We sell sound-and-light toys to supermarkets and gift shops, and our spring range lacks a moving character. We want a dancing rabbit that lights up and plays tunes, for children from 18 months.

1. It stands on a smooth table and dances by itself: it steps, sways its head and waves its arms to the tune, at 55 steps a minute or more at full voltage. It must not wander more than 100 mm during a tune.
2. Ears and paws glow in changing colours.
3. The character is settled: grey and white, blue waistcoat and shoes, red nose and bow tie, three blue buttons, white ball tail. These colours must not wear off.
4. With its feet together it fits a carton 250 mm high, 135 mm wide and 115 mm deep inside. It weighs no more than 400 g with cells.
5. It runs at 4.5 V on household alkaline cells, and dances for at least 4 hours on a set.
6. It meets EN 71-1 and EN 62115. In particular: drops from 850 mm on to a steel plate; a 90 N pull on anything a child can grip; nothing that comes loose may fit the 31.7 mm small-parts cylinder; no moving gap lets in a 5 mm probe; the cells can be reached only with a tool.
7. Children will hold its feet or head while it runs. That must not break it or make it hot.
8. We plan 200,000 a year. Cost ex works, without cells, is to stay under USD 4.20.
9. We have our own toolroom, presses, spraying, pad printing, ultrasonic welding and hand assembly lines. Nearby suppliers do die casting, turning, wire and sheet metal work, plating, plush sewing, rubber, electronics assembly, small motors, hardware and packaging.

**Design reasoning**

**One crank pin for the whole dance**

The brief asks for three movements: feet, head and arms. A motor for each would be easy to time, but the cost limit rules it out. I use one motor and one crank. Both legs hang on the same crank pin and slide over blocks that swivel on fixed hip pins, 32 mm apart. With a 5 mm throw each leg swings about 12° either way and slides by 10 mm in all. A slotted tail on the same pin swings a rocker 28 mm above the crank's axis, and asin(5/28) gives 10° of tilt each way. The rocker carries the head and both paws, so they need no joints of their own.

From closed to spread, the ankles go from 44 to 69 mm apart, so each crank turn is a sideways step of at most 25 mm. Left alone, the rabbit would walk off the table. I reverse the motor after three turns, which keeps it to about 75 mm. The reversal is timed, so it drifts, and a whole tune leaves only 100 − 75 = 25 mm for that, one step. So the crank must close a contact that counts its turns, though it costs money.

**Torque, and room for the motor**

I design for 358 g, or 3.5 N. At the throw that is 3.5 × 5 = 17.5 mN m, and with friction I allow 20 to 30. A size 130 motor with a slow winding gives 0.6 mN m at 4,700 rpm. Three moulded gear stages give 3.6 × 3.6 × 5.6 = 72.6 to 1. At 65% efficiency the crank gets 28 mN m at 65 turns a minute. The motor's stall torque of 5.3 mN m covers the peaks. I estimate that the rabbit would throw itself off one foot from about 100 turns a minute, so I don't gear it faster.

The gearbox ends 12.2 mm behind the body's seam. A motor pointing fore and aft would add 25 mm of can and 3 mm of terminals, and reach 40 mm, where the inside of the back is at about 37. I lay it across instead and turn the corner with a crown gear. Its cover then ends at 29 mm.

When a child holds the feet, something has to slip. Four spring arms on the crank click round in notches inside the output gear, at an estimated 75 mN m. The motor then gives 75 / (72.6 × 0.65) = 1.6 mN m, which takes about 0.27 A and puts 0.27² × 5.7 = 0.4 W into the winding. Stalled, it would take 0.8 A and 3.6 W. A 0.4 A resettable fuse at the plus contact is there for faults; whether it trips on a jammed motor must be worked out.

**Cells**

I expect about 0.3 A while it dances. AAA cells hold about 1 Ah, which is some 3 hours and too short. AA cells hold about 2 Ah, or 6 hours. Three lie across the belly in a 56 mm bay. A shoulder holds a reversed cell's flat end 1.8 mm off the wall, while the plus contact stands only 1.1 mm high, so the two cannot touch.

**Landing on its feet**

The drop is hardest on the crank pin. I estimate 620 N on the feet, still to be tested. With the legs closed, the hip blocks take part of it and about 0.52 reaches the pin, or 325 N, on average 6.2 mm from the pin's root. The pin is 7.5 mm across with a core of about 3.4 mm, and its section modulus is 40 mm³. The stress is 325 × 6.2 / 40 = 50 MPa, or about 53 with the legs' sideways pushes, which act 3.1 mm apart, and acetal yields at about 60. A landing on one foot is worse: the front leg's eye loads the pin at 7.7 mm, and an acetal one would yield from about 370 N on that foot with the legs closed, and from about 280 N with them spread. A much thicker pin needs a larger drum and output gear, so the crank is cast in zinc: 60 × 620 / 280 = 133 MPa on one spread foot, against a yield of about 220. The notch at the pin's 0.4 mm fillet about doubles that at one spot, but zinc can yield a little there without breaking; the drop test must show it. That foot puts 133 × 40 / 7.7 = 690 N on the pin and, levered about the rear journal, 690 × 14.85 / 6.45 = 1,590 N on the drum's wall, or 71 MPa over the 22.3 mm² that its lead-in leaves; ABS yields at about 45, so the gearbox's front is glass-filled nylon, which breaks at about 120 even when moist. The rear journal takes the other 1,590 − 690 = 900 N on 15.5 mm², which is 58 MPa, so the gearbox's back is of the same nylon. The hip pin gets about 1,070 N. Nearly half of that, some 490 N, falls on 7 mm² of its ABS seat in the front, which is 70 MPa, so that seat must be made stronger. Only the clutch's arms stay acetal, for their spring: they stand on a ring that is pressed over two flats behind the drum.

Legs and rocker are PA6, which runs well on a zinc crank pin with a little grease. The gearbox's glass fibres are harder on zinc, so the crank's journals are greased too, and their wear is to be tested. Gears, clutch and hip blocks are acetal. The pins are standard steel, 2 and 3 mm, and there are no ball bearings.

**Colour, light and fingers**

Paint on large areas would be cheap to tool, but it wears off. So shells and trim are ABS, each moulded in its own colour: grey shells, white belly door and tail, blue waistcoat, buttons and shoes, red nose and bow. At 200,000 a year the tools pay for themselves. Shells are 2.2 mm thick and part at a seam through the middle. Neck, armholes and leg holes are divided by that seam, so both halves draw straight off, with 0.5 to 1° of draft on most ribs and bosses.

Ears and paws are hollow halves in clear PC, each round a 3 mm lamp. These are still plain red and green LEDs; colour-changing ones must replace them. Clear polystyrene is cheaper, but too brittle for the drops.

The buttons sit on one strip behind the door, wider than their holes. The tail is screwed on from inside. The nose is cemented from outside, so it lies 0.5 mm deep in a rimmed bed where no nail gets behind it. Over some 70 mm² of back, 90 N is 1.3 MPa. Bad cement could still choke a child, so the pegs of nose and bow stand 3 mm through and are melted over behind. One 2.6 mm peg alone takes the pull at 90 / 5.3 = 17 MPa, and ABS yields at about 45. The bow's pegs sit 4 mm below the middle of its wings, where their heads have room in front of the top cell.

The armholes would trap fingers as the paws rock. Under each paw a curved skirt, centred on the rocker's pivot, keeps the hole filled at every angle. The waistcoat's sill slopes outward to push a finger off. Its outer edge can still pinch one, and so can the leg holes, which open some 9 mm beside each leg, and the shoes, which close to 7 mm. Paws, sills, skirts, leg holes and shoes must be reshaped until no moving gap lets in a 5 mm probe at any angle. Stepping shoes can't do that; I must ask the buyer whether a gap that stays over 12 mm will do there.

The soles slide on a hard rim near their outline, because rubber would grip and tip the toy over.

**Wires and assembly**

The board sits in the head with the speaker and switch, so only the cell, motor and paw pairs cross the neck. They are tied to the rocker's post with slack below, and every pair ends in a keyed plug.

The clutch is pressed on the crank. The gearbox is then built up in layers from the front, and the motor and its cover come last. The whole drops on two dowels in the body's back and is screwed down. Rocker, legs and hip blocks go on their pins, then the front closes over them with four screws. The waistcoat follows, then the head's back, the plugs, the ears and the face, with three screws. The cells and the door come last. The door has a tongue at the top and one captive screw. Owners only ever open the door.

**Pinching and uncounted turns**

Four changes are not in the model that follows: the reshaped finger gaps, the turn contact, the colour-changing lamps and the hip pins' stronger front seats. All hold up its release: the gaps can hurt a child, the timed reversal and plain lamps miss the brief, and the seats would yield in a drop on one foot. Paws, sills, skirts, leg holes and shoes have to be worked out together, over the whole movement. The contact has to find a place on the crank's side of the clutch, because the gears turn on while it slips, and it needs a pair of wires through the neck and a plug on the board.

**Against the brief**

1. Pace: not shown; 65 steps a minute at 4.5 V, or about 60 with the rests at the reversals, is close to 55, and the voltage lost in fuse and bridge has to be worked out; spent cells are slower. Wandering: missed until the turns are counted; it is about 75 mm by geometry, but with timed reversal it drifts. Then to be tested, also on floors with more grip, where the shoes may roll on their edges.
2. Glow: four lamps fitted; changing colours missed until they are replaced; brightness to be tested.
3. Colours: met for all that is moulded in its colour; eyes, mouth and white cheeks are printed or sprayed, and their wear is to be tested.
4. Size: met, 220 × 119 × 100 mm in 250 × 135 × 115. Mass: met, 358 g of 400.
5. Voltage: met. Running time: about 6 hours estimated, to be tested.
6. Cells behind a tool: met by the door's screw. Drop: missed by calculation until the hip pins' front seats are stronger, at about 70 MPa on one spread foot against a yield of about 45; one foot is still the weak spot, and the drop is to be tested. Pull: to be tested on all that a child can grip, above all the nose and bow with their pegs melted over, which would both fit the cylinder. Finger gaps: missed until reshaped and, for the shoes, agreed with the buyer, then to be tested; each paw still comes close to the outer edge of the waistcoat's sill, and leg holes and shoes still close on a finger. Loudness: to be measured.
7. Holding: the clutch's slip torque and wear, and the motor's warmth as it slips, are to be tested.
8. Cost: not costed, which must be done before release. One motor, moulded gears and plain bearings serve it; the many separate colours, zinc and turn contact work against it.

design.py (build123d, millimetres) builds the pieces and their assembly, and ends with product, the parts list, where each made piece names the folder of its shop programs. Part 1 of 3:

FILE: design.py
"""Dancing light-up rabbit. It faces -y;"left" is its own left, +x.

One motor turns one crank pin. Both legs hang on that pin and slide over their hip pins, so that they spread and lift
by turns. The same pin swings the rocker, which carries the head and both paws. Each turn is a step sideways; the motor
reverses after three, so that the rabbit steps to and fro on one spot.
"""
import math
from functools import cache
from itertools import accumulate

from build123d import *

# ---- Mouldings in general
WALL = 2.2  # shells
THIN = 1.5  # gearbox and bay walls
RIB = 1.2
DRAFT, BORE_DRAFT = 1.0, 0.6
PLAY = 0.2  # between moulded pieces that move
BOND, COAT_GAP = 0.05, 0.1  # cement lines
LEAD, WIDE_LEAD = 0.3, 0.6  # lead-in chamfers; the wide one where a fit is found blind
LIP = (1.1, 2.1, 1.2)  # tongue of a seam: from and to below the skin, height
BIG_SCREW = dict(long=8, pilot=2.05, clear=2.9, boss=5.4, well=5.5)  # 2.6 tapping screw
HEAD_SCREW_L = 14
SMALL_SCREW = dict(long=6.5, pilot=1.75, clear=2.4, boss=4.6, well=4.8)  # 2.2 tapping screw
PIN, GEAR_PIN, PIN_PLAY = 3, 2, 0.1  # ISO 2338 pins
PEG = 2.6  # pegs of the trim

# ---- Outer forms, as (radius, z) about the upright axis
BODY = ((0, 30.5), (14, 31.7), (26, 36), (35, 45.3), (39, 57), (39, 66), (36.7, 76), (32.5, 86), (27.3, 95), (23, 101.5), (17, 109), (9, 113.6), (0, 115.2))
COAT = ((0, 27), (27, 32), (39, 44), (42.4, 57), (41.7, 66.5), (38.7, 77), (34.1, 87), (28.7, 96), (24.5, 102.4), (18.1, 110.3), (9.6, 115.2), (0, 116.9))
HEAD = ((0, 98), (14, 100), (24, 104.6), (32, 110.5), (36, 119), (36, 128), (33.8, 141), (29.8, 153), (23.2, 163.2), (12, 170.6), (0, 173))

# ---- Linkage
CRANK_Z, THROW = 61, 5
CRANK_PIN, CRANK_BORE, CRANK_FILLET = 7.5, 3.4, 0.4
HIP_X, HIP_Z = 16, 44
ANKLE_X, ANKLE_Z, ANKLE_IN, ANKLE_OUT = 22, 20, 19, 5
NECK_Z = 89  # the rocker's pivot
PIN_Z = CRANK_Z + THROW  # crank pin at the top: legs closed, head upright
LEG_Y, LEG_T, LEG_W, LEG_EYE, LEG_KNEE, LEG_LAP = -3.3, 6, 11, 13, 31, 11
HIP_BLOCK, OVERRUN = (6, 5.2), 0.6  # along and across the leg; room at each end of a slot
HIP_THRUST = 8.4  # the boss behind a leg reaches over both sides of its slot
ROCKER_T, ROCKER_W, ROCKER_TAIL_W, ROCKER_STEP = 2.8, 12, 13, 12  # the tail is thin, from so far below the pivot, to pass behind the legs
ARM_T, ARM_W, ARM_Z, ARM_END = 4, 8, 92.5, 42
ARM_FRONT, PAW_Y = ROCKER_T - ARM_T, ROCKER_T - ARM_T / 2

# ---- Gear train
MODULE, BACKLASH, CENTRE_PLAY = 0.5, 0.06, 0.1
PINION_TEETH, WHEEL_TEETH, OUTPUT_TEETH = 10, 36, 56
RATIO = (WHEEL_TEETH / PINION_TEETH) ** 2 * OUTPUT_TEETH / PINION_TEETH
CROWN_X = 17.8
TO_OUTPUT = MODULE * (PINION_TEETH + OUTPUT_TEETH) / 2 + CENTRE_PLAY
TO_CROWN = MODULE * (PINION_TEETH + WHEEL_TEETH) / 2 + CENTRE_PLAY
COMPOUND_X = (CROWN_X**2 + TO_OUTPUT**2 - TO_CROWN**2) / (2 * CROWN_X)
COMPOUND_Z = CRANK_Z + math.sqrt(TO_OUTPUT**2 - COMPOUND_X**2)
BOX_FRONT = ROCKER_T + PLAY  # y of the layers, from the front
OUTPUT_Y, OUTPUT_T, WHEEL_T = BOX_FRONT + THIN + PLAY, 3.6, 2
WHEEL_Y = OUTPUT_Y + OUTPUT_T + PLAY
BOX_SPLIT = WHEEL_Y + WHEEL_T + PLAY
BOX_BACK = BOX_SPLIT + THIN
DRUM, STUB, STUB_BORE, SPIDER_D, SPIDER_T = 18.6, 6.2, 2.6, 17, 2.6  # the crank's two journals, and its clutch
CLUTCH_SEAT = (15, 11)  # the crank's hub in the clutch: across its round, and across its flats
CLUTCH_R, CLUTCH_ARM, CLUTCH_ARC, CLUTCH_SPOKE, CLUTCH_GAP = 10.45, 1.5, 60, 2.2, 3.6  # spring arms: an arc from spoke to nose
CLUTCH_NOSE, CLUTCH_BITE, CLUTCH_NOTCHES = 2, 0.5, 12  # radius of a nose, and how deep it sits in its notch
CROWN_IN, CROWN_OUT, CROWN_T, CROWN_TIP, CROWN_ROOT = 8.8, 10.1, 1.4, 2.15, 3.25  # tip and root: from the motor's axis
PINION_L, PINION_GRIP = 4.5, 0.02  # the motor shaft's knurl carries the torque
BOX_OUTLINE = ((24.2, 39.5), (24.2, 80), (5, 94), (-5, 94), (-24.2, 80), (-24.2, 39.5))
BOX_SCREWS = ((-14, 80.5), (-7, 44.5), (9.4, 86.6))
BOX_MOUNTS = ((21, 87.5), (-21, 87.5))
BOX_DOWELS, DOWEL, DOWEL_L = ((15.5, 80.5), (-13, 43.5)), 2.8, 3  # they locate the gearbox in the back
COVER_SCREWS = ((1, CRANK_Z + 14.5), (1, CRANK_Z - 14.5))
COVER_FROM = -12

# ---- Bought units
MOTOR_D, MOTOR_FLATS, MOTOR_L, MOTOR_CAP, MOTOR_TABS = 20.1, 15.1, 25, 5, 3  # size 130
MOTOR_SHAFT, MOTOR_SHAFT_L, MOTOR_BOSS, MOTOR_BOSS_H = 2, 9, 6.1, 1.6
MOTOR_X, MOTOR_Y = 3, BOX_BACK + MOTOR_FLATS / 2 + 0.05
CELL_D, CELL_L, CELL_NUB = 14.3, 50.3, 1.2  # IEC LR6 (AA), 14.5 x 50.5 at most
SPEAKER_D, SPEAKER_H, SPEAKER_RIM, SPEAKER_GASKET, SPEAKER_TRAY, SPEAKER_FLOOR, SPEAKER_CUP = 28, 5, 2, 0.6, 2.6, 22, 13.5
SWITCH_L, SWITCH_W, SWITCH_H, SWITCH_PITCH, SWITCH_TRAVEL = 12.7, 6.9, 8, 4.7, 4
LEVER = (4, 3, 4)
FUSE_D, FUSE_T, FUSE_PITCH, FUSE_LEAD, FUSE_STAGGER, FUSE_REACH = 7.4, 3.1, 5.1, 0.5, 0.75, (9.5, 6)
WIRE_D, TIE_W, TIE_T, TIE_Z = 0.9, 2.5, 1, 109.5
JST_PH = dict(pitch=2, wide=5.9, deep=4.5, high=6, mated=8, off=0.55)  # two ways, for the cells alone
JST_ZH = dict(pitch=1.5, wide=4.5, deep=3.5, high=4.5, mated=5.6, off=0.45)  # two ways, for all other leads
SOCKET_WALL, SOCKET_FLOOR, SOCKET_PIN, SOCKET_PIN_L, PLUG_KEY = 0.5, 1.5, 0.5, 3.4, 1
LED_D, LED_FLANGE, LED_H, LED_LEADS = 3, 3.8, 5.16, 4

# ---- Body
DOOR_T, DOOR_TOP, DOOR_SCREW_Z, DOOR_SEAT = 1.8, 104, 41.3, -28.2
DOOR_EYE, DOOR_ANGLE, DOOR_DROP, DOOR_ROUND = 66, 57.5, 1.25, 0.45  # the edge, as rays from a point on the axis
DOOR_THREAD, DOOR_FLOAT, DOOR_NECK = 5, 5.5, 1.6  # the screw slides back on its neck by more than its thread is long
DOOR_SCREW_L = THIN + DOOR_FLOAT + DOOR_THREAD
RETAINER_D, RETAINER_BORE, RETAINER_T = 3.8, DOOR_NECK - 0.2, 0.2  # keeps that screw in the door
DOOR_SLOT = (4.2, 2)  # the recess in which both leave with the door: width, and drop below the screw
TONGUE_W, TONGUE_H, TONGUE_RISE, DOOR_RIB_X = 10, 2.4, 35, 9
CELLS = ((-15.5, 52), (-15.5, 66.7), (-11, 81.1))  # y and z of their axes
TROUGH, BAY_X, DIVIDER = 7.4, 28, 5.3
CONTACT_T, CONTACT_D, PIP_D, PIP_H = 0.5, 10, 3, 0.6
CONTACT_HEEL = TROUGH - 0.4  # radius of the edge by which an end contact stands in its trough
TANG_W, TANG_TAIL, TANG_HOLE, TANG_HOLE_IN = 4, 4.75, 1.4, 1.6
TANG_BEND, TANG_OFF, VALLEY_BEND = 8.4, 3, 6.6  # behind and beside a cell's axis; between two troughs
TANGS = {  # side of the bay, and y and z of the bend
    "minus": (1, CELLS[0][0] + TANG_BEND, CELLS[0][1] + TANG_OFF),
    "lower bridge": (-1, CELLS[0][0] + VALLEY_BEND, (CELLS[0][1] + CELLS[1][1]) / 2),
    "upper bridge": (1, CELLS[2][0] + TANG_BEND, CELLS[2][1] - TANG_OFF),
    "plus": (-1, CELLS[2][0] + TANG_BEND, CELLS[2][1] - TANG_OFF),
}
HOOD_IN, HOOD_ROOM, HOOD_H, HOOD_WALL = 22.5, 0.4, 8.4, 1.2  # walls round each tang
FUSE_X, FUSE_ROOM = -17, ((-12.6, 71.3), (-25.5, 71.3), (-28.2, 74), (-28.2, 80.5), (-12.6, 80.5))
FORK_POST, FORK_GAP, FORK_H = 2, 0.85, 3.8  # a wire is pressed in between two posts
CELL_FORKS, MINUS_FORK, MOTOR_FORK = ((-13, 87), (13, 87)), (19, 61), (0, 90.5)
BEND_L = math.pi / 2 * 1.5 * CONTACT_T
PLUS_SIDE, PLUS_GUARD = (-1, 1, -1), 1.8  # the wall that each cell's nub points to, and a shoulder there
SPRING_D, SPRING_WIRE, SPRING_FREE, SPRING_COILS = 5.5, 0.5, 7.5, 3
SPRING_L = 2 * (BAY_X - CONTACT_T) - PIP_H - CELL_L
BODY_SCREWS = ((32.3, 51), (-32.3, 51), (13.4, 102.3), (-13.4, 102.3))
NECK_OPEN = 39  # half angle of the opening, from the pivot
ARMHOLE_Y, ARMHOLE_LOW, ARMHOLE_TOP, ARMHOLE_R = (-7.9, 9.5), 77.2, 102.5, 5.8
SILL_X, SILL_SLOPE, SKIRT_WAY = 37, 35, 73.5  # the waistcoat's sill falls outward; behind it the body is open lower down
LEG_HOLE = ((12.5, 27), (38.5, 38), (27, 46.5), (10.5, 38))
HEM_Z, HEM_RISE, COAT_TOP, COAT_ROUND = 57.5, 5, 106, 0.42
PIPING_W, PIPING_H = 3, 0.45
COAT_PEGS_BACK, COAT_PEGS_FRONT = ((17, 72), (-17, 72)), ((35.3, 66), (33.6, 75))
TAIL_D, TAIL_Y, TAIL_Z, TAIL_ROOM, TAIL_SEAT = 28, 40.5, 57.5, 22.6, 35
BUTTON_D, BUTTON_RISE, BUTTON_Z = 8.6, 2.8, (49, 62.7, 76.4)
BOW_WING = ((3, 93), (7, 95.6), (11, 97.6), (15.5, 97.6), (19.3, 93.5), (21.2, 86.5), (19.8, 81.8), (16, 80.6), (11, 82.8), (6, 86.3), (2.5, 89))
BOW_FOLD, BOW_FOLD_L, BOW_FOLD_R, BOW_FOLD_RISE = (10.4, 91.2), 13, 2.2, 5.5
BOW_Z, BOW_KNOT, BOW_RISE, BOW_MIDDLE = 92.3, (13.4, 13.6), 4.2, (14, 89)
BOW_PEG = (14, 85)  # low enough for its melted head to lie in the open bay

# ---- Head
SOCKET = 29.2  # the head's rim rides on this ball about the pivot
HEAD_SCREWS = ((28, 117.5), (-28, 117.5), (0, 164.5))
HEAD_SPIGOT = (4.8, 1.5)  # the back of the head sits on the rocker by two of these
EYE_X, EYE_Z, EYE, EYE_RISE, EYE_BALL = 13.8, 140, (12.4, 14.6), 2.3, 15
PATCH_Z, PATCH, PATCH_DEEP = 141.3, (19.8, 24), 1.0
BROW, BROW_R = ((5.4, 147, -0.3), (15, 154.6, 0.9), (24, 145.5, -0.3)), 3.6  # x, z and rise of its ends and middle
CHEEK_STEP = 1.1
CHEEK_BROW = ((0, 135), (5, 134.3), (11.5, 132), (18, 132.8), (24.5, 132.6), (29.5, 130.3), (32.8, 126.8))
CHEEK_CORE = ((4.5, 132.8), (11, 130.2), (24.5, 130.6), (27.3, 120), (22, 109.5), (10, 99))  # hollowed within this
CHEEK_TUFTS = (((30.8, 126), (28.6, 125.4)), ((31.9, 121.6), (33.6, 116.9)), ((30.6, 115.4), (27.3, 114.6)), ((26.2, 110), (20.5, 105.5)))
SWELLINGS = (  # x, z, half width, half height, rise
    (0, 125.5, 14, 12, 5.8),  # muzzle
    (4.5, 121.5, 8, 5.5, 1.4),  # upper lip
    (20, 122.5, 16, 14, 4.2),  # cheek
    (0, 109.5, 17, 10, 4.2),  # chin
    (0, 102, 21, 7.5, 4.8),  # jaw
    (11.8, 122.3, 4, 4, -1.9),  # dimple
    (8.8, 119.6, 3.6, 2.8, -0.9),  # smile
)
MOUTH_LIP, MOUTH_JAW, MOUTH_FLOOR = ((0, 118), (4, 118.4), (7.8, 119.6)), ((5.8, 114.3), (3.3, 110.6), (0, 109.6)), -35.6
TOOTH_W, TOOTH_END, TOOTH_Y = 3.9, 113, -38.4
NOSE_Z, NOSE_SEAT, NOSE_RISE = 128.5, -41, 4
NOSE_SUNK, NOSE_RIM, NOSE_BED, NOSE_BANK = 0.5, 0.7, 6, 8  # how deep the nose lies in its bed; the bed's rim, length and slope
NOSE = ((0, -5), (3.2, -2.7), (5.4, 1), (3.9, 3.7), (0, 4.2), (-3.9, 3.7), (-5.4, 1), (-3.2, -2.7))
SPEAKER_Z, SPEAKER_Y, GRILLE_HOLE, GRILLE_IN, GRILLE_OUT = 138, 26, 1.8, 4.8, 9.3
DIMPLE_Z, DIMPLE_BALL, DIMPLE_DEEP = 128, 3, 0.4  # under the speaker's holes
SWITCH_Z, KNOB, SLIDER_FLANGE, SLIDER_Y, KNOB_Y, RECESS_Y = 116.2, (7, 5.2), (17, 7.2), 28.4, 37, 32.6
BOARD_W, BOARD_H, BOARD_R, BOARD_T, BOARD_Y, BOARD_Z = 44, 30, 1.5, 1.6, 19, 126.5
BOARD_SCREWS = ((17.8, 121), (-17.8, 121))

# ---- Ears and paws (the left ones), as (x, z)
CLEAR_WALL, POST, POST_PEG, POST_PEG_L = 1.3, 3.6, 1.5, 2.2
EAR = ((17, 162.5), (22.8, 165.3), (30, 170.2), (36.4, 179.7), (39.7, 190.2), (40.6, 201.7), (39.6, 212), (37.4, 218.3), (33.8, 220), (29.6, 217.5), (24.7, 207.5), (18.9, 197.7), (13.1, 190.8), (10.1, 184.4), (9.9, 172.6), (11.5, 165))
EAR_CREST = ((18.3, 169.3), (21.5, 170.8), (26.5, 174.3), (31.7, 181.8), (34.4, 190.5), (35.3, 201), (34.9, 208.5), (34.2, 211.6), (33, 212.2), (31.5, 211), (28.2, 204.6), (22.8, 196), (18, 189.3), (15.5, 183), (15.3, 174.5), (16.3, 170.5))
EAR_LEAF = ((19.5, 171.5), (26, 175.8), (31, 182.6), (33.6, 191), (33.8, 199), (31.5, 203.5), (27.3, 200.6), (23, 194.8), (18.7, 188.3), (16.5, 180))
EAR_T, LEAF_DEEP, PIMPLE, PIMPLE_PITCH = 4.5, 0.5, 1.5, 2.2
EAR_BOSS, EAR_BOSS_D = (32.3, 206.5), 4.8  # the stouter post over the leaf
EAR_POSTS = ((33.6, 215.8), EAR_BOSS, (36.8, 192.7), (14, 185.8), (28, 172.8))
EAR_ROOT, EAR_LEAN, CROWN_BEND = (16.7, 168.6), 32, 30
EAR_NECK, EAR_FLANGE, EAR_FLANGE_AT, EAR_LAMP_AT = (9, 3.2), (13, 4.6), -3.6, -1  # width and half thickness
EAR_PLAY = 0.02  # the head's wall lies in the groove between an ear's shoulder and its flange
PAW = ((24, 99.5), (28, 101), (32.5, 103.7), (38, 109), (44, 112.4), (48.8, 112.1), (51.2, 109.7), (55, 108.8), (57.7, 105), (57.4, 101.6), (59.2, 97.5), (57, 91.3), (51, 87.5), (43, 85.5), (35, 85), (28, 85.5), (23.5, 88.5), (22, 94))
PAW_TOP, PAW_T, WRIST, WRIST_LEAN = (46, 99), 9.5, (30.2, 92.5), 25
PAW_POSTS, PAW_LAMP = ((52.5, 104), (50, 92), (40.5, 105.5)), (44, 98.3)
ARM_PEGS, WIRE_GATE = (38,), 1.6
SKIRT_IN, SKIRT_OUT, SKIRT_EDGE, SKIRT_W, SKIRT_END = 35, 37.3, 36.1, 6, 69.5  # radii about the pivot, half width, lowest z
CUFF_H, CUFF_T = 12.3, 1.5  # the wrist's wall runs on up to the head's rim, so that no finger gets in above the paw

# ---- Shoe (the left one), as (x, y) from the ankle
SHOE = ((-1, 25), (-11, 22), (-17, 13), (-18, 0), (-17.5, -14), (-15, -28), (-8, -38), (3, -41.5), (15, -39.5), (24, -31), (26.5, -18), (23.5, -3), (18, 11), (10, 21))
SHOE_TOP, SHOE_H, SHOE_FULL, TOE_CAP_Y, TOE_CAP = (2, -9), 24.3, 2.6, -14, 0.35
SOLE_Z, SOLE_T, WELT = 0.5, 2, 0.3
COLLAR_X, COLLAR, COLLAR_Z, COLLAR_SLOPE, COLLAR_TAPER = -0.5, (27, 30), 31.6, 20, 13
SHOE_SCREWS, SHOE_SEAT = ((4, -24), (-1, 9.5)), 6.2
RUNNER = (0.6, 2.6)  # the shoe slides on this rim: from and to inside its outline


# ======== Forms that many pieces share
def front(y):
    """A sketch plane at depth y, seen from the front: its x and y are the product's x and z."""
    return Plane.XZ.offset(-y)


def rod(x, z, y0, y1, d, draft=0.0):
    """A boss, peg or hole along y, d across at y0, narrowing toward y1."""
    at, long = Plane((x, y0, z), x_dir=(1, 0, 0), z_dir=(0, y1 - y0, 0)), abs(y1 - y0)
    return Solid.make_cone(d / 2, d / 2 - long * math.tan(math.radians(draft)), long, at) if draft else Solid.make_cylinder(d / 2, long, at)


def bore(x, z, y0, y1, d):
    """A deep hole from its mouth at y0, d across at its middle."""
    return rod(x, z, y0, y1, d + abs(y1 - y0) * math.tan(math.radians(BORE_DRAFT)), BORE_DRAFT)


def lead_in(x, z, y, way, d, size=LEAD):
    """The chamfer at the mouth of a hole that goes in from y, toward +y (1) or -y (-1)."""
    return rod(x, z, y - 0.1 * way, y + (size + 0.1) * way, d + 2 * size + 0.2, 45)


def peg(x, z, y0, y1, d, draft=0.0, size=LEAD):
    """A rod whose free end, at y1, is chamfered."""
    solid = rod(x, z, y0, y1, d, draft)
    return solid.chamfer(size, None, solid.faces().filter_by(GeomType.PLANE).sort_by(Axis.Y)[-1 if y1 > y0 else 0].edges())


def wire_fork(x, z, y0, y1):
    """Two posts that grip a wire, which runs along z."""
    return [peg(x + side * (FORK_POST + FORK_GAP) / 2, z, y0, y1, FORK_POST) for side in (1, -1)]


def post(x, y, z0, z1, d, draft=0.0):
    """A rod along z."""
    return rod(x, -y, z0, z1, d, draft).rotate(Axis.X, 90)


def drawn(sketch, y0, y1, draft=DRAFT):
    """An (x, z) sketch drawn out from y0 to y1, narrowing by its draft."""
    face = sketch.faces()[0]
    face = face if face.normal_at().Z > 0 else -face
    solid = Solid.extrude(face, (0, 0, abs(y1 - y0)))
    if draft:
        solid = solid.draft([f for f in solid.faces() if abs(f.normal_at().Z) < 0.5], Plane.XY, draft)
    return (solid.mirror(Plane.XY) if y1 > y0 else solid).moved(front(y0).location)


def polygon(points, r=0.0):
    face = Face(Wire.make_polygon([Vector(*p) for p in points]))
    return face.fillet_2d(r, face.vertices()) if r else face


def block(x0, x1, z0, z1, y0, y1, draft=DRAFT, r=0.0):
    """A rib, pad or pocket along y, of this size at y0, narrowing toward y1; r rounds its corners."""
    if r:
        return drawn(polygon(((x0, z0), (x1, z0), (x1, z1), (x0, z1)), r), y0, y1, draft)
    long, wide, high = abs(y1 - y0), x1 - x0, z1 - z0
    lean = long * math.tan(math.radians(draft))
    at = Plane((x0, y0, z0)) if y1 > y0 else Plane((x1, y0, z0), x_dir=(-1, 0, 0), z_dir=(0, 0, 1))
    return Solid.make_wedge(wide, long, high, lean, lean, wide - lean, high - lean, at)


def box(x0, x1, y0, y1, z0, z1):
    return Solid.make_box(x1 - x0, y1 - y0, z1 - z0, Plane((x0, y0, z0)))


def sphere(x, y, z, r, seam=1):
    """A ball with its poles on x, and its seam toward +y or -y."""
    return Solid.make_sphere(r, Plane((x, y, z), x_dir=(0, seam, 0), z_dir=(1, 0, 0)))


def one(shape):
    return max(shape.solids(), key=lambda s: s.volume)


def pole_to_pole(points):
    run = [0, *accumulate(math.dist(a, b) for a, b in zip(points, points[1:]))]
    return Edge.make_spline([Vector(*p) for p in points], [Vector(1, 0), Vector(-1, 0)], parameters=run, scale=False)


@cache
def meridian(profile, inset=0.0):
    """Points of an outer form's outline, so far below its skin."""
    line = pole_to_pole(profile)
    spots = [(line.position_at(k / 36), line.tangent_at(k / 36)) for k in range(37)]
    return [(0 if k in (0, 36) else p.X - inset * t.Y, p.Y + inset * t.X) for k, (p, t) in enumerate(spots)]


@cache
def outline(profile, inset=0.0):
    return pole_to_pole(meridian(profile, inset))


@cache
def radius(profile, z, inset=0.0):
    line = outline(profile, inset).geom_adaptor()
    low, high = line.FirstParameter(), line.LastParameter()
    for _ in range(30):
        mid = (low + high) / 2
        low, high = (mid, high) if line.Value(mid).Y() < z else (low, mid)
    return line.Value(low).X()


def depth(profile, x, z, inset=0.0):
    """How far the form stands before and behind the seam at (x, z)."""
    return math.sqrt(radius(profile, z, inset) ** 2 - x * x)


@cache
def form(profile, side, inset=0.0):
    """The front (-1) or back (1) half of an outer form, so far below its skin."""
    line = outline(profile, inset)
    half = Face(Wire([line, Edge.make_line(line @ 1, line @ 0)])).rotate(Axis.X, 90)
    return Solid.revolve(half, 180, Axis((0, 0, 0), (0, 0, side)))


def seam_face(profile, inset):
    line = outline(profile, inset)
    return Face(Wire([line, line.mirror(Plane.YZ)]))


def tongue(profile):
    """The lip that stands on a front shell's rim; it tapers, to find its seat."""
    outside = Solid.make_loft([seam_face(profile, inset).outer_wire().moved(Pos(0, 0, -y)) for inset, y in ((LIP[0], 0), (LIP[0] + LEAD, LIP[2]))], ruled=True)
    return one(upright(outside) - drawn(seam_face(profile, LIP[1]), -1, LIP[2] + 1, 0))


def rebate(profile):
    """Its seat in the back shell."""
    return drawn(seam_face(profile, LIP[0] - 0.08), -1, LIP[2] + 0.1, 0)


def ring(points, like, inset=0.0):
    """Points of the closed curve through these (counter-clockwise), two a span, so far inside it; paced as the curve like."""
    knots = [0, *accumulate(math.dist(a, b) for a, b in zip(like, like[1:] + like[:1]))]
    curve = Edge.make_spline([Vector(*p) for p in points], periodic=True, parameters=knots).geom_adaptor()
    at = [a + (b - a) * f for a, b in zip(knots, knots[1:]) for f in (0, 0.5)]
    spots = [(Vector(curve.Value(u)), Vector(curve.DN(u, 1)).normalized()) for u in at]
    return [Vector(p.X - inset * t.Y, p.Y + inset * t.X) for p, t in spots], at + knots[-1:]


def closed(points, inset=0.0):
    """A face within a smooth closed curve."""
    spots, knots = ring(points, points, inset)
    return Face(Wire([Edge.make_spline(spots, periodic=True, parameters=knots)]))


def shrunk(points, centre, f):
    return tuple((centre[0] + (x - centre[0]) * f, centre[1] + (y - centre[1]) * f) for x, y in points)


def oval(x, y, w, h):
    return tuple((x + w / 2 * math.cos(k * math.pi / 6), y + h / 2 * math.sin(k * math.pi / 6)) for k in range(12))


@cache
def pillow(rim, crest, high, inset=0.0, full=2.0, floor=(0, 0, 0)):
    """A dome lofted from its rim up to a flat crest, along z; with inset, the room inside it.
    full: 2 rounds it as an ellipse, more is squarer. floor: height and slopes of the plane that it stands on."""
    (low, knots), (top, _) = ring(rim, rim, inset), ring(crest, rim)
    sections = []
    for k in range(9):
        t = math.radians(k * 88 / 8)
        reach = (abs(math.cos(t)) ** full + math.sin(t) ** full) ** (-1 / full)
        end = math.radians(88)
        up, inward = reach * math.sin(t) / math.sin(end), (1 - reach * math.cos(t)) / (1 - math.cos(end))
        inward = min(0.96 * inward + 0.04 * up, 1) if k < 8 else 1
        flat = [a + (b - a) * inward for a, b in zip(low, top)]
        rise = (high - inset) * (up if k < 8 else 1) * (0.995 if k == 7 else 1)
        sections.append(Wire([Edge.make_spline([Vector(p.X, p.Y, floor[0] + floor[1] * p.X + floor[2] * p.Y + rise) for p in flat], periodic=True, parameters=knots)]))
    return Solid.make_loft(sections)


def upright(shape):
    """From a drawing in (x, z) that rises toward the viewer, into the product's frame."""
    return shape.rotate(Axis.X, 90)


def screw_bosses(part_form, spots, screw=BIG_SCREW, y=0.0):
    """Bosses that stand on the inside of a front shell, up to y."""
    return [one(rod(x, z, y, -45, screw["boss"], -0.5) & part_form) for x, z in spots]


def well_tubes(part_form, spots):
    """Tubes that reach from the inside of a back shell to its screws' seats; spots are x, z and y."""
    return [one(rod(x, z, y, 45, BIG_SCREW["well"] + 2.6, -0.5) & part_form) for x, z, y in spots]


def wells(spots, grow=0.0):
    return [rod(x, z, y + WALL - grow, 50, BIG_SCREW["well"] + 2 * grow, -0.6) for x, z, y in spots]


# ======== Body
BODY_WELLS = tuple((x, z, 0) for x, z in BODY_SCREWS)


def door_edge(grow=0.0):
    """All that lies within the belly door's edge, which stands square to the skin."""
    wide, eye = math.tan(math.radians(DOOR_ANGLE)), grow / math.sin(math.radians(DOOR_ANGLE))
    shape = polygon(((-wide, -DOOR_DROP), (wide, -DOOR_DROP), (wide, 6), (-wide, 6)), DOOR_ROUND).outer_wire()
    cone = Solid.make_loft([shape.scale(far, about=(0, 0, 0)).moved(Pos(0, DOOR_EYE, far - eye)) for far in (4, 48)], ruled=True)
    return one(upright(cone).split(Plane((0, -20, DOOR_TOP + grow), z_dir=(0, math.tan(math.radians(DRAFT)), 1)), Keep.BOTTOM))


def door_pocket(grow=0.0):
    return one(door_edge(grow) - form(BODY, -1, DOOR_T + BOND + grow))


def bay(grow=0.0):
    """The room for three AA cells: three troughs, open to the front."""
    r, low, high = TROUGH + grow, CELLS[0][1], CELLS[-1][1]
    lean = 40 * math.tan(math.radians(DRAFT))
    with BuildSketch(Plane.YZ) as section:
        with Locations(*[Location(cell, 180) for cell in CELLS]):
            Circle(r)
        Polygon((CELLS[0][0] - 40, low - r - lean), (CELLS[0][0], low - r), *[(y + DIVIDER + grow * 1.2, z) for y, z in CELLS],
                (CELLS[2][0], high + r), (CELLS[2][0] - 40, high + r + lean), align=None)
    troughs = Solid.extrude(section.sketch.face().moved(Pos(-40, 0, 0)), (80, 0, 0))
    ends = BAY_X + grow + 60 * math.tan(math.radians(0.5))
    return one(troughs & block(-ends, ends, 20, 110, -58, 2, 0.5))


def tang_slot(side, y, z):
    return box(*sorted((side * (BAY_X - CONTACT_T - PLAY), side * (BAY_X + 0.05))), y - TANG_BEND, y + TANG_TAIL, z - (TANG_W + PLAY) / 2, z + (TANG_W + PLAY) / 2)


HOOD_OUT, HOOD_TOP = BAY_X + PLAY, BOX_FRONT - 2 * PLAY


def tang_hood(side, y, z):
    """Three walls round a tang, open toward the middle, so that no pin from outside bridges two contacts."""
    half, foot, top = TANG_W / 2 + HOOD_ROOM, y - 4, min(y + HOOD_H, HOOD_TOP)
    walls = block(*sorted((side * HOOD_IN, side * (HOOD_OUT + HOOD_WALL))), z - half - HOOD_WALL, z + half + HOOD_WALL, foot, top, 0.5)
    return one(walls - block(*sorted((side * (HOOD_IN - 2), side * HOOD_OUT)), z - half, z + half, top + 0.1, foot - 0.1, 0.5))


def fuse_room():
    """A wall all round the plus tang and the fuse, which the gearbox covers."""
    inside, foot = polygon(FUSE_ROOM, 0.5), CELLS[2][0]
    walls = drawn(Face(inside.outer_wire().offset_2d(HOOD_WALL)), foot, HOOD_TOP, 0.5) - drawn(inside, HOOD_TOP + 0.1, foot - 0.1, 0.5)
    return one(walls - block(-HOOD_IN - 0.6, -HOOD_IN + 0.6, FUSE_ROOM[-1][1] - 1, FUSE_ROOM[-1][1] + 2, HOOD_TOP + 0.1, ARM_FRONT))


def plus_guard(side, cell):
    """It holds a reversed cell's flat end off the plus contact."""
    y, z = CELLS[cell]
    return one(block(*sorted((side * (BAY_X - PLUS_GUARD), side * (BAY_X + 0.8))), z - TROUGH - 0.2, z - CONTACT_D / 2 - 0.25, y + 6, y - 2) & bay(THIN - 0.5))


def armhole(side, top, grow=0.0, low=ARMHOLE_LOW):
    corners = [(ARMHOLE_Y[0] - grow, low - grow), (ARMHOLE_Y[1] + grow, low - grow), (ARMHOLE_Y[1] + grow, top + grow), (ARMHOLE_Y[0] - grow, top + grow)]
    face = polygon(corners, ARMHOLE_R).moved(Plane.YZ.offset(15 * side).location)
    return Solid.extrude(face, (45 * side, 0, 0))


def coat_armhole(side, grow=0.0):
    """Its sill falls outward, so that the paw pushes a finger off it and doesn't close on it."""
    fall, (y0, y1), low = math.tan(math.radians(SILL_SLOPE)), ARMHOLE_Y, ARMHOLE_LOW - grow
    face = polygon([(y0 + LEAD - grow, low), (y1 - LEAD + grow, low), (y1 - LEAD + grow, low + 20), (y0 + LEAD - grow, low + 20)], ARMHOLE_R)
    sill = Solid.extrude(face.moved(Pos(side * (SILL_X - 5), 0, 5 * fall) * Plane.YZ.location), (20 * side, 0, -20 * fall))
    return [armhole(side, COAT_TOP + 8, grow), sill]


def body_openings():
    """Neck, armholes and leg holes, which both shells share."""
    neck = Solid.make_cone(10 * math.tan(math.radians(NECK_OPEN)), 35 * math.tan(math.radians(NECK_OPEN)), 25, Plane((0, 0, NECK_Z + 10), x_dir=(1, 1, 0)))
    leg = drawn(polygon(LEG_HOLE), LIP[2] + 0.5, LEG_Y - LEG_T / 2 - 0.5, 2)
    return [neck, *[armhole(side, ARMHOLE_TOP, low=SKIRT_WAY) for side in (1, -1)], leg, leg.mirror(Plane.YZ)]


TONGUE_Z = DOOR_TOP - 0.2
TONGUE_Y = -depth(BODY, 0, TONGUE_Z, DOOR_T)
TONGUE_END = TONGUE_Y + TONGUE_H / math.tan(math.radians(TONGUE_RISE)) + THIN


def door_screw_seat(grow=0.0):
    return rod(0, DOOR_SCREW_Z, DOOR_SEAT + THIN + BOND + grow, -45, SMALL_SCREW["well"] + 2.8 + 2 * grow, -2)


DOOR_BOSS_Y = DOOR_SEAT + THIN + BOND + DOOR_FLOAT  # where the door screw's thread begins in the body


def door_screw_slot(grow=0.0):
    """The loosened screw's tip leaves through this, on the door's slanting way."""
    wide, drop = DOOR_SLOT
    return drawn(bar([Vector(0, DOOR_SCREW_Z), Vector(0, DOOR_SCREW_Z - drop)], wide + 2 * grow), DOOR_BOSS_Y + grow, -40, -DRAFT)


def across(corners, wide):
    """A (y, z) outline drawn out along x, to both sides."""
    return Solid.extrude(polygon(corners).moved(Plane.YZ.offset(-wide / 2).location), (wide, 0, 0))


def door_tongue():
    """It runs up and back from the door's top, under the body's lip."""
    ramp, top = lambda y, below=0: (y, TONGUE_Z - below + (y - TONGUE_Y) * math.tan(math.radians(TONGUE_RISE))), TONGUE_Z + TONGUE_H
    corners = [ramp(TONGUE_Y - 6), ramp(TONGUE_Y - 6, 2), ramp(TONGUE_END, 2), (TONGUE_END, top), (TONGUE_END - THIN, top)]
    return one(across(corners, TONGUE_W) & form(BODY, -1, DOOR_T / 2))


def tongue_window():
    lip = (TONGUE_Y + 0.05, DOOR_TOP - 0.05)
    back = (lip[0] + 9, lip[1] + 9 * math.tan(math.radians(TONGUE_RISE)))
    return across([(-30, DOOR_TOP - 6.5), (back[0], DOOR_TOP - 6.5), back, lip, (-30, lip[1])], TONGUE_W + 1)


def panel_peg_holes(grow=0.0):
    return [rod(side * x, z, -30, -depth(BODY, x, z) + 4 + grow, PEG + 0.1 + 2 * grow) for x, z in COAT_PEGS_FRONT for side in (1, -1)]


def make_body_front():
    skin, thrust = form(BODY, -1, WALL / 2), LEG_Y - LEG_T / 2 - 0.3
    with BuildPart() as shell:
        add(form(BODY, -1))
        add(form(BODY, -1, WALL), mode=Mode.SUBTRACT)
        add(tongue(BODY))
        add(body_openings(), mode=Mode.SUBTRACT)
        add(one(door_edge(THIN + 0.2) & (form(BODY, -1, 0.8) - form(BODY, -1, DOOR_T + WALL))))  # shelf behind the door
        add(one(bay(THIN - 0.1) & form(BODY, -1, 1.2) & box(-40, 40, -45, ARM_FRONT - 1.05, 20, 110)))  # the bay's wall, flat where the rocker passes
        add(screw_bosses(skin, BODY_SCREWS))
        for x, z in BODY_SCREWS[:2]:  # webs from the lower bosses to the bay
            add(one(block(*sorted((x, math.copysign(BAY_X + 0.7, x))), z - 2.3, z + 2.3, -0.5, -30, -0.5) & skin))
        add(screw_bosses(skin, [(HIP_X, HIP_Z), (-HIP_X, HIP_Z)], y=thrust))  # seats of the hip pins
        add(screw_bosses(skin, [(0, NECK_Z)], y=-2.2))  # seat of the rocker's pin
        add(one(rod(0, DOOR_SCREW_Z, DOOR_SEAT + 3, -45, SMALL_SCREW["well"] + 5.4, -1) & skin))
        add(one(door_screw_slot(THIN) & skin))
        add(rod(0, DOOR_SCREW_Z, DOOR_BOSS_Y, DOOR_SEAT + DOOR_SCREW_L + 2.5, SMALL_SCREW["boss"] + 0.2, DRAFT))
        add([fuse_room(), *[tang_hood(*TANGS[name]) for name in ("minus", "lower bridge", "upper bridge")]])
        add([p for x, z in CELL_FORKS for p in wire_fork(x, z, CELLS[2][0] + 4, ARM_FRONT - 1.05)])  # the cells' wires are held here
        add(wire_fork(*MINUS_FORK, CELLS[1][0] + 4, CELLS[1][0] + TROUGH + FORK_H))
        for x in (-3, 3):  # ribs that keep the legs on the crank pin
            add(block(x - RIB / 2, x + RIB / 2, CELLS[0][1], CELLS[1][1], CELLS[0][0] + DIVIDER + 1, thrust, 0.5))
        add(door_pocket(), mode=Mode.SUBTRACT)
        add([bay(), door_screw_seat(), door_screw_slot(), tongue_window()], mode=Mode.SUBTRACT)
        add([plus_guard(side, cell) for cell, side in enumerate(PLUS_SIDE)])
        add([tang_slot(*tang) for tang in TANGS.values()], mode=Mode.SUBTRACT)
        holes = [bore(x, z, 0, 1.5 - depth(BODY, abs(x) + 1, z + (1 if z > NECK_Z else -1), DOOR_T + 0.6 if z > NECK_Z else 0.6), BIG_SCREW["pilot"]) for x, z in BODY_SCREWS]
        holes += [rod(x, HIP_Z, thrust, -10, PIN + PIN_PLAY) for x in (HIP_X, -HIP_X)]
        holes += [rod(0, NECK_Z, 0, -5.6, PIN + PIN_PLAY), bore(0, DOOR_SCREW_Z, DOOR_BOSS_Y - 0.1, DOOR_SEAT + DOOR_SCREW_L + 1, SMALL_SCREW["pilot"])]
        holes += [lead_in(x, z, y, -1, PIN + PIN_PLAY, WIDE_LEAD) for x, z, y in ((HIP_X, HIP_Z, thrust), (-HIP_X, HIP_Z, thrust), (0, NECK_Z, -2.2))]
        holes += [lead_in(0, DOOR_SCREW_Z, DOOR_BOSS_Y, 1, SMALL_SCREW["pilot"])]
        add(holes + panel_peg_holes(), mode=Mode.SUBTRACT)
    return shell.part


def tail_seat(grow=0.0):
    return rod(0, TAIL_Z, TAIL_SEAT + WALL - grow, 45, BIG_SCREW["boss"] + 0.2 + 2 * grow)


def make_body_back():
    skin = form(BODY, 1, WALL / 2)
    with BuildPart() as shell:
        add(form(BODY, 1))
        add(form(BODY, 1, WALL), mode=Mode.SUBTRACT)
        add(rebate(BODY), mode=Mode.SUBTRACT)
        add(body_openings(), mode=Mode.SUBTRACT)
        add([one(t & (box(-50, 50, LIP[2] + 0.1, 50, 0, 200))) for t in well_tubes(skin, BODY_WELLS)])
        add([rod(x, z, LIP[2] + 0.2, 0, BIG_SCREW["boss"] - 0.2) for x, z in BODY_SCREWS])
        add([one(rod(x, z, BOX_BACK, 45, SMALL_SCREW["boss"], -0.5) & skin) for x, z in BOX_MOUNTS])
        for x, z in BOX_DOWELS:
            add(one(rod(x, z, BOX_BACK + DOWEL_L, 45, DOWEL, -0.5) & skin))
            add(one(block(x - DOWEL, x + DOWEL, z - RIB / 2, z + RIB / 2, BOX_BACK + DOWEL_L, 45, -0.5) & skin))  # the gearbox stops on this rib
            add(peg(x, z, BOX_BACK + DOWEL_L, BOX_BACK + 0.4, DOWEL))
        add(one(rod(0, TAIL_Z, TAIL_SEAT, 45, 7, -DRAFT) & skin))
        add(wells(BODY_WELLS), mode=Mode.SUBTRACT)
        holes = [rod(x, z, -1, 5, BIG_SCREW["clear"]) for x, z in BODY_SCREWS]
        holes += [bore(x, z, BOX_BACK, BOX_BACK + 6, SMALL_SCREW["pilot"]) for x, z in BOX_MOUNTS]
        holes += [rod(x, z, 25, 45, PEG + 0.1) for x, z in COAT_PEGS_BACK]
        holes += [rod(0, TAIL_Z, 30, 45, BIG_SCREW["clear"]), tail_seat()]
        add(holes, mode=Mode.SUBTRACT)
    return shell.part


def button_stems(grow=0.0):
    return [rod(0, z, -25, -50, BUTTON_D + 0.3 + 2 * grow, BORE_DRAFT) for z in BUTTON_Z]


def make_belly_door():
    with BuildPart() as door:
        add(form(BODY, -1))
        add(form(BODY, -1, DOOR_T), mode=Mode.SUBTRACT)
        add(door_edge(-0.15), mode=Mode.INTERSECT)
        add(door_tongue())
        add(one(rod(0, DOOR_SCREW_Z, DOOR_SEAT + THIN, -45, SMALL_SCREW["well"] + 2.2, -DRAFT) & form(BODY, -1, DOOR_T / 2)))
        add([rod(0, DOOR_SCREW_Z, DOOR_SEAT, -45, SMALL_SCREW["well"] - 0.3, -DRAFT), rod(0, DOOR_SCREW_Z, -20, -30, SMALL_SCREW["clear"])], mode=Mode.SUBTRACT)
        for x in (-DOOR_RIB_X, DOOR_RIB_X):  # ribs that keep the cells down
            for y, low, high in ((CELLS[0][0], CELLS[0][1] - 0.5, CELLS[2][1] + 2.5), (CELLS[2][0], CELLS[2][1] - 3, CELLS[2][1] + 2)):
                add(one(block(x - 0.75, x + 0.75, low, high, -38, y - TROUGH - 0.1, 0.6) & form(BODY, -1, DOOR_T / 2)))
        add(button_stems(0.08), mode=Mode.SUBTRACT)
        add([rod(side * BOW_PEG[0], BOW_PEG[1], -15, -45, PEG + 0.1) for side in (1, -1)], mode=Mode.SUBTRACT)
    return door.part


def make_buttons():
    """Three domes on one strip, which is cemented behind the door."""
    behind = DOOR_T + BOND
    ball = (BUTTON_D**2 / 4 + (BUTTON_RISE - 0.5) ** 2) / (2 * (BUTTON_RISE - 0.5)) + 0.9
    with BuildPart() as strip:
        add(form(BODY, -1, behind))
        add(form(BODY, -1, behind + RIB), mode=Mode.SUBTRACT)
        add(block(-5.8, 5.8, BUTTON_Z[0] - 3.4, BUTTON_Z[-1] + 5.6, -20, -45, 0.6, 2), mode=Mode.INTERSECT)
        for z, stem in zip(BUTTON_Z, button_stems()):
            slope = math.atan((radius(BODY, z + 0.5) - radius(BODY, z - 0.5)))
            sunk = (ball - BUTTON_RISE) * 0.55
            y, up = -radius(BODY, z) + (ball - BUTTON_RISE) * math.cos(slope), z + sunk * math.sin(slope)
            dome = sphere(0, y, up, ball).fuse(rod(0, up, y, -20, 2 * ball - 0.2))
            add(one((stem & dome) - form(BODY, -1, behind + RIB - 0.1)))
            add(rod(0, z, -20, -radius(BODY, z) - 0.4, BUTTON_D - 3, DRAFT), mode=Mode.SUBTRACT)  # cored
    return strip.part


def bow_lobes():
    """Both wings and the knot, each on the plane that touches the belly under it."""
    lobes = []
    for rim, (x, z), rise, sink in ((BOW_WING[::-1], BOW_MIDDLE, BOW_RISE, 3.2), (oval(0, BOW_Z, *BOW_KNOT), (0, BOW_Z), BOW_RISE + 0.5, 1.6)):
        across, up = depth(BODY, x + 0.5, z) - depth(BODY, x - 0.5, z), depth(BODY, x, z + 0.5) - depth(BODY, x, z - 0.5)
        floor = (depth(BODY, x, z) - across * x - up * z - sink, across, up)
        lobes.append(upright(pillow(rim, shrunk(rim, (x, z), 0.08), rise + sink, 0, 3, floor)))
    return [lobes[1], lobes[0], lobes[0].mirror(Plane.YZ)]


def bow_fold():
    """The crease that runs from the knot into the left wing."""
    half = Edge.make_ellipse(BOW_FOLD_L / 2, BOW_FOLD_R, start_angle=180, end_angle=360)
    spindle = Solid.revolve(Face(Wire([half, Edge.make_line(half @ 1, half @ 0)])), 360, Axis.X)
    return spindle.moved(Pos(BOW_FOLD[0], -depth(BODY, *BOW_FOLD) - BOW_FOLD_RISE, BOW_FOLD[1]) * Rot(0, 10, 10))


def make_bow_tie():
    with BuildPart() as bow:
        for lobe in bow_lobes():
            add(lobe)
        add(form(BODY, -1, -BOND), mode=Mode.SUBTRACT)
        for side in (1, -1):
            x, z = side * BOW_PEG[0], BOW_PEG[1]
            y = -depth(BODY, x, z)
            add(peg(x, z, y - 2, y + 5.2, PEG))  # through the door, to be melted over
        add([bow_fold(), bow_fold().mirror(Plane.YZ)], mode=Mode.SUBTRACT)
        add(rod(0, BOW_Z, -20, -radius(BODY, BOW_Z) - 2.2, 5, DRAFT), mode=Mode.SUBTRACT)  # cored
    return bow.part


def coat(side, proud=0.0):
    """The waistcoat's shell before or behind the seam, up to the neck."""
    shell = one(form(COAT, side, -proud) - form(BODY, side, -COAT_GAP))
    return one(shell.split(Plane((0, 0, COAT_TOP)).rotated((-1.5 * side, 0, 0)), Keep.BOTTOM))


def above_hem(up=0.0):
    return box(-60, 60, -10, 60, up, 70).moved(Pos(0, 0, HEM_Z) * Rot(HEM_RISE, 0, 0))


def panel_field():
    """All that lies within a front panel's piping."""
    turn = lambda z, more: (radius(COAT, z) * math.sin(math.radians(DOOR_ANGLE + more) + PIPING_W / radius(COAT, z)), z)
    with BuildSketch() as field:
        with BuildLine():
            edge = Spline(*[turn(z, 0.3) for z in (COAT_TOP + 2, 102, 96, 87, 78)], turn(71, 1.5), turn(66, 5), turn(62.3, 12), (COAT[3][0] + 2, HEM_Z + PIPING_W - 0.6))
            Polyline(edge @ 1, (COAT[3][0] + 2, COAT_TOP + 2), edge @ 0)
        make_face()
    return drawn(field.sketch, 0, -40, 0)


def panel_edge():
    """All that lies within a front panel's edge, which stands square to the skin."""
    edge, drop = 1 / math.tan(math.radians(DOOR_ANGLE + 0.3)), (DOOR_EYE - HEM_Z) / COAT[3][0]
    shape = polygon(((-edge, -drop + 0.02), (1, -drop - 0.03), (1, 6), (-edge, 6)), COAT_ROUND).outer_wire()
    rays = Solid.make_loft([shape.scale(far, about=(0, 0, 0)).moved(Pos(0, DOOR_EYE, far)) for far in (8, 50)], ruled=True)
    return rays.moved(Plane.YZ.location)


def make_waistcoat_back():
    with BuildPart() as back:
        add(coat(1, PIPING_H))
        add(above_hem(), mode=Mode.INTERSECT)
        arch = rod(0, TAIL_Z, 25, 50, TAIL_D + 2 * PIPING_W + 1.5, DRAFT)  # the hem's piping runs up over the tail
        add(one(above_hem(PIPING_W) - arch - form(COAT, 1)), mode=Mode.SUBTRACT)
        add(coat_armhole(1) + coat_armhole(-1), mode=Mode.SUBTRACT)
        add(rod(0, TAIL_Z, 25, 50, TAIL_D + 0.1, -DRAFT), mode=Mode.SUBTRACT)
        for x, z in BODY_SCREWS[2:]:  # a driver reaches the upper screws through these, under the head's rim
            add(block(x - 2.9, x + 2.9, z - 2.9, COAT_TOP + 5, 5, 30, -BORE_DRAFT, 2.7), mode=Mode.SUBTRACT)
        add([peg(x, z, depth(BODY, x, z) + 1.4, depth(BODY, x, z) - 3, PEG) for x, z in COAT_PEGS_BACK])
    return back.part


@cache
def make_waistcoat_left():
    with BuildPart() as panel:
        add(coat(-1, PIPING_H))
        add(panel_edge(), mode=Mode.INTERSECT)
        add(one(panel_field() - form(COAT, -1)), mode=Mode.SUBTRACT)
        add(coat_armhole(1), mode=Mode.SUBTRACT)
        add([peg(x, z, -depth(BODY, x, z) - 2.8, -depth(BODY, x, z) + 3.2, PEG) for x, z in COAT_PEGS_FRONT])
    return panel.part


def make_waistcoat_right():
    with BuildPart() as panel:
        add(make_waistcoat_left().mirror(Plane.YZ))
    return panel.part


def make_tail():
    with BuildPart() as tail:
        add(sphere(0, TAIL_Y, TAIL_Z, TAIL_D / 2, -1).rotate(Axis((0, TAIL_Y, TAIL_Z), (0, 0, 1)), 90))
        add(form(BODY, 1, -BOND), mode=Mode.SUBTRACT)
        with BuildSketch(Plane.XY.offset(TAIL_Z)):  # the room, round the screw's boss
            with Locations((0, TAIL_Y)):
                Circle(TAIL_D / 2 - WALL)
            Polygon((BIG_SCREW["boss"] / 2 - 0.1, 25), (TAIL_ROOM / 2 + 0.3, 25), (TAIL_ROOM / 2 - 0.2, 55), (BIG_SCREW["boss"] / 2 + 0.2, 55), align=None, mode=Mode.INTERSECT)
            Polygon((BIG_SCREW["boss"] / 2 - 0.1, 25), (TAIL_ROOM / 2 + 0.3, 25), (TAIL_ROOM / 2 + 0.05, TAIL_Y), (BIG_SCREW["boss"] / 2 + 0.05, TAIL_Y), align=None)
        revolve(axis=Axis((0, 0, TAIL_Z), (0, 1, 0)), mode=Mode.SUBTRACT)
        add(peg(0, TAIL_Z, TAIL_Y, TAIL_SEAT + WALL, BIG_SCREW["boss"], DRAFT))
        add(rod(0, TAIL_Z, TAIL_SEAT + WALL, TAIL_Y + TAIL_D / 2 - WALL - 3, BIG_SCREW["pilot"] + 0.06, BORE_DRAFT), mode=Mode.SUBTRACT)
    return tail.part


# ======== Head
HEAD_WELLS = tuple((x, z, ROCKER_T if x else 0) for x, z in HEAD_SCREWS)


def swelling(x, z):
    """How far muzzle, cheeks and chin stand before the head's round form."""
    total = 0.0
    for sx, sz, wide, high, rise in SWELLINGS:
        for centre in {sx, -sx}:
            total += rise * max(1 - ((x - centre) / wide) ** 2 - ((z - sz) / high) ** 2, 0) ** 2
    return total


@cache
def lower_face(inset):
    """The swollen lower face, lofted through level sections."""
    sections = []
    for k in range(30):
        z = 100.6 + max(inset, 0) / 2 + k * 1.3
        r = radius(HEAD, z, inset)
        turns = [math.radians(86 * (0.55 * f + 0.45 * f**3)) for f in (i / 22 for i in range(-22, 23))]
        points = [Vector(r * math.sin(t), -r * math.cos(t) - swelling(r * math.sin(t), z), z) for t in turns]
        sections.append(Wire([Edge.make_spline(points, parameters=list(range(len(points)))), Edge.make_line(points[-1], points[0])]))
    return Solid.make_loft(sections)


@cache
def cheek_outline():
    with BuildSketch() as cheeks:
        with BuildLine():
            Spline(*CHEEK_BROW, tangents=((1, 0), (0.6, -0.8)))
            start = CHEEK_BROW[-1]
            for through, end in CHEEK_TUFTS:
                ThreePointArc(start, through, end)
                start = end
            Polyline(start, (12, 99), (0, 99))
            mirror(about=Plane.YZ)
        make_face()
    return cheeks.face()


def cheeks():
    ends = [cheek_outline().outer_wire().scale(f, about=(0, SWELLINGS[0][1] - 1.5, 0)).moved(Pos(0, 0, out)) for f, out in ((1.03, 4), (0.945, 50))]
    return one(lower_face(-CHEEK_STEP) & upright(Solid.make_loft(ends, ruled=True)))

def mouth(grow=0.0):
    with BuildSketch() as lips:
        with BuildLine():
            Spline(*[(-x, z) for x, z in MOUTH_LIP[:0:-1]], *MOUTH_LIP)
            Spline(MOUTH_LIP[-1], *MOUTH_JAW, *[(-x, z) for x, z in MOUTH_JAW[-2::-1]], (-MOUTH_LIP[-1][0], MOUTH_LIP[-1][1]))
        make_face()
    centre = (0, (MOUTH_LIP[0][1] + MOUTH_JAW[-1][1]) / 2 + 0.5, 0)
    ends = [lips.face().outer_wire().scale(f + grow / 4.2, about=centre).moved(Pos(0, 0, -y)) for f, y in ((0.96, MOUTH_FLOOR + grow), (1.1, -48))]
    return upright(Solid.make_loft(ends, ruled=True))


def on_face(x, z, out):
    """The point so far out from the head's skin at (x, z)."""
    y = -depth(HEAD, x, z)
    return Vector(x, y, z) + Vector(x, y, -radius(HEAD, z) * (radius(HEAD, z + 0.5) - radius(HEAD, z - 0.5))).normalized() * out


def eye_patches(grow=0.0):
    """The sunken ovals round the eyes, with sloping banks."""
    middle = on_face(EYE_X + 0.3, PATCH_Z, -1.2)
    at = Plane(middle, z_dir=on_face(EYE_X + 0.3, PATCH_Z, 0) - middle, x_dir=(-middle.Y, middle.X, 0))
    banks = [closed(oval(0, 0, PATCH[0] + 1.5 * (out + 1.5 * grow), PATCH[1] + 1.5 * (out + 1.5 * grow))).outer_wire().moved(Pos(0, 0, out)) for out in (-2.5 - 2 * grow, 3)]
    left = one(Solid.make_loft(banks, ruled=True).moved(at.location) - form(HEAD, -1, PATCH_DEEP + grow))
    return [left, left.mirror(Plane.YZ)]


EYE_CENTRE = on_face(EYE_X + 0.4, EYE_Z, EYE_RISE - PATCH_DEEP - EYE_BALL)


def eyeballs():
    left = one((sphere(*EYE_CENTRE, EYE_BALL) & drawn(closed(oval(EYE_X, EYE_Z, *EYE)), -20, -45, 0)) - form(HEAD, -1, PATCH_DEEP + 0.6))
    return [left, left.mirror(Plane.YZ)]


def eye_hollows():
    left = one(sphere(*EYE_CENTRE, EYE_BALL - WALL) & rod(EYE_X, EYE_Z, -18, -40, EYE[0] - 1, 5))
    return [left, left.mirror(Plane.YZ)]


def brows():
    """A soft ridge over each eye, which runs out into the skin at both ends."""
    arc = Edge.make_three_point_arc(*[on_face(x, z, rise - BROW_R) for x, z, rise in BROW])
    left = Solid.sweep(Face(Wire.make_circle(BROW_R, Plane(arc @ 0, z_dir=arc % 0))), arc)
    return [left, left.mirror(Plane.YZ)]


def nose_seat(grow=0.0):
    return drawn(closed(NOSE, -0.1 - grow), NOSE_SEAT + grow, -50, 0).moved(Pos(0, 0, NOSE_Z))


def nose_bed(inset=0.0):
    """The muzzle rises to carry the whole nose, and rims it all round, so that no nail or tooth gets behind it."""
    ends = [closed(NOSE, inset - NOSE_RIM - back * math.tan(math.radians(NOSE_BANK))).outer_wire().moved(Pos(0, NOSE_Z, NOSE_SUNK - NOSE_SEAT - back)) for back in (0, NOSE_BED + 2 * inset)]
    return upright(Solid.make_loft(ends, ruled=True))


def at_ear_root(shape, side=1):
    return shape.moved(Pos(side * EAR_ROOT[0], 0, EAR_ROOT[1]) * Rot(0, side * EAR_LEAN, 0))


def head_openings(side, grow=0.0):
    """The socket over the shoulders, and the notches for the ears."""
    half = EAR_NECK[0] / 2 + 0.15 + grow
    notch = block(-half, half, -4.5, 3, -2 * side, (EAR_NECK[1] + 0.1 + grow) * side, 0.6)
    return [sphere(0, 0, NECK_Z, SOCKET + grow, -side), at_ear_root(notch), at_ear_root(notch, -1)]


def face_room():
    """The inside of the face follows eyes, cheeks, nose and mouth at the wall's thickness."""
    core = drawn(polygon(CHEEK_CORE[::-1] + tuple((-x, z) for x, z in CHEEK_CORE), 4), -6, -50)
    with BuildPart() as room:
        add(form(HEAD, -1, WALL))
        add(eye_patches(WALL - 0.2), mode=Mode.SUBTRACT)
        add(eye_hollows())
        add(one(lower_face(WALL + 0.2 - CHEEK_STEP) & core))
        add(nose_bed(1.8))
        add([mouth(1.8), nose_seat(1.8)], mode=Mode.SUBTRACT)
        add([rod(x, z, ARM_FRONT if x else 0, -45, BIG_SCREW["boss"], -0.5) for x, z in HEAD_SCREWS], mode=Mode.SUBTRACT)  # bosses; the lower two clamp the rocker's crossbar
    return one(room.part)


def make_face_shell():
    with BuildPart() as shell:
        add(form(HEAD, -1))
        add(brows())
        add(eye_patches(), mode=Mode.SUBTRACT)
        add(eyeballs())
        add(cheeks())
        add(nose_bed())
        add(face_room(), mode=Mode.SUBTRACT)
        add([mouth(), nose_seat()], mode=Mode.SUBTRACT)
        for side in (1, -1):
            x0, x1 = sorted((side * 0.15, side * (0.15 + TOOTH_W)))
            add(block(x0, x1, TOOTH_END, MOUTH_LIP[0][1] + 2, MOUTH_FLOOR + 0.3, TOOTH_Y, 6, 1.1))
        add(tongue(HEAD))
        add(head_openings(-1), mode=Mode.SUBTRACT)
        add([rod(x, z, 0, -depth(HEAD, abs(x) + 1, z + 1, WALL - CHEEK_STEP * (x != 0)), BIG_SCREW["pilot"] + 0.06, BORE_DRAFT) for x, z in HEAD_SCREWS], mode=Mode.SUBTRACT)
        add(rod(0, NOSE_Z, -30, -45, PEG + 0.1), mode=Mode.SUBTRACT)
    return shell.part


def make_nose():
    with BuildPart() as nose:
        add(upright(pillow(NOSE, shrunk(NOSE, (0, 0.5), 0.1), NOSE_RISE, 0, 2.4)))
        add(peg(0, 0, 0, 5, PEG))  # through the face, to be melted over
    return nose.part


def switch_window():
    wide, high = KNOB[0] + SWITCH_TRAVEL + 1.1, KNOB[1] + 1
    return block(-wide / 2, wide / 2, SWITCH_Z - high / 2, SWITCH_Z + high / 2, 28, 40, 0, 1.6)


def switch_recess(grow=0.0):
    wide, high = KNOB[0] + SWITCH_TRAVEL + 4 + 2 * grow, KNOB[1] + 3 + 2 * grow
    return block(-wide / 2, wide / 2, SWITCH_Z - high / 2, SWITCH_Z + high / 2, 38, RECESS_Y - grow, 5, 3.4)


def dimple(grow=0.0):
    return sphere(0, radius(HEAD, DIMPLE_Z) + DIMPLE_BALL - DIMPLE_DEEP, DIMPLE_Z, DIMPLE_BALL + grow)


def make_head_back():
    skin = form(HEAD, 1, WALL / 2)
    with BuildPart() as shell:
        add(form(HEAD, 1))
        add(form(HEAD, 1, WALL), mode=Mode.SUBTRACT)
        add(rebate(HEAD), mode=Mode.SUBTRACT)
        add(head_openings(1), mode=Mode.SUBTRACT)
        add(well_tubes(skin, HEAD_WELLS))
        add([peg(x, z, ROCKER_T, ROCKER_T - HEAD_SPIGOT[1], HEAD_SPIGOT[0]) for x, z in HEAD_SCREWS[:2]])
        seat = rod(0, SPEAKER_Z, SPEAKER_Y - 1.6, 45, SPEAKER_D + 2.7, -DRAFT)
        seat = seat - rod(0, SPEAKER_Z, SPEAKER_Y - 2, SPEAKER_Y, SPEAKER_D + 0.3) - rod(0, SPEAKER_Z, SPEAKER_Y - 1, 46, SPEAKER_D - 2.6, DRAFT)
        add(one(seat & skin))
        add([one(rod(x, z, BOARD_Y, 45, SMALL_SCREW["boss"], -0.5) & skin) for x, z in BOARD_SCREWS])
        add(one(block(-9, 9, SWITCH_Z - 5.4, SWITCH_Z + 7.2, 40, SLIDER_Y + RIB + PLAY, DRAFT, 2) & skin))  # the slider's bed
        add(wells(HEAD_WELLS), mode=Mode.SUBTRACT)
        add([switch_window(), switch_recess(), dimple()], mode=Mode.SUBTRACT)
        holes = [rod(x, z, -1, 8, BIG_SCREW["clear"]) for x, z in HEAD_SCREWS]
        holes += [bore(x, z, BOARD_Y, BOARD_Y + 8, SMALL_SCREW["pilot"]) for x, z in BOARD_SCREWS]
        add(holes, mode=Mode.SUBTRACT)
        with BuildSketch(front(SPEAKER_Y + 1)):
            with Locations((0, SPEAKER_Z)):
                Circle(GRILLE_HOLE / 2)
                with PolarLocations(GRILLE_IN, 4):
                    Circle(GRILLE_HOLE / 2)
                with PolarLocations(GRILLE_OUT, 8, 22.5):
                    Circle(GRILLE_HOLE / 2)
        extrude(amount=-12, mode=Mode.SUBTRACT)
    return shell.part
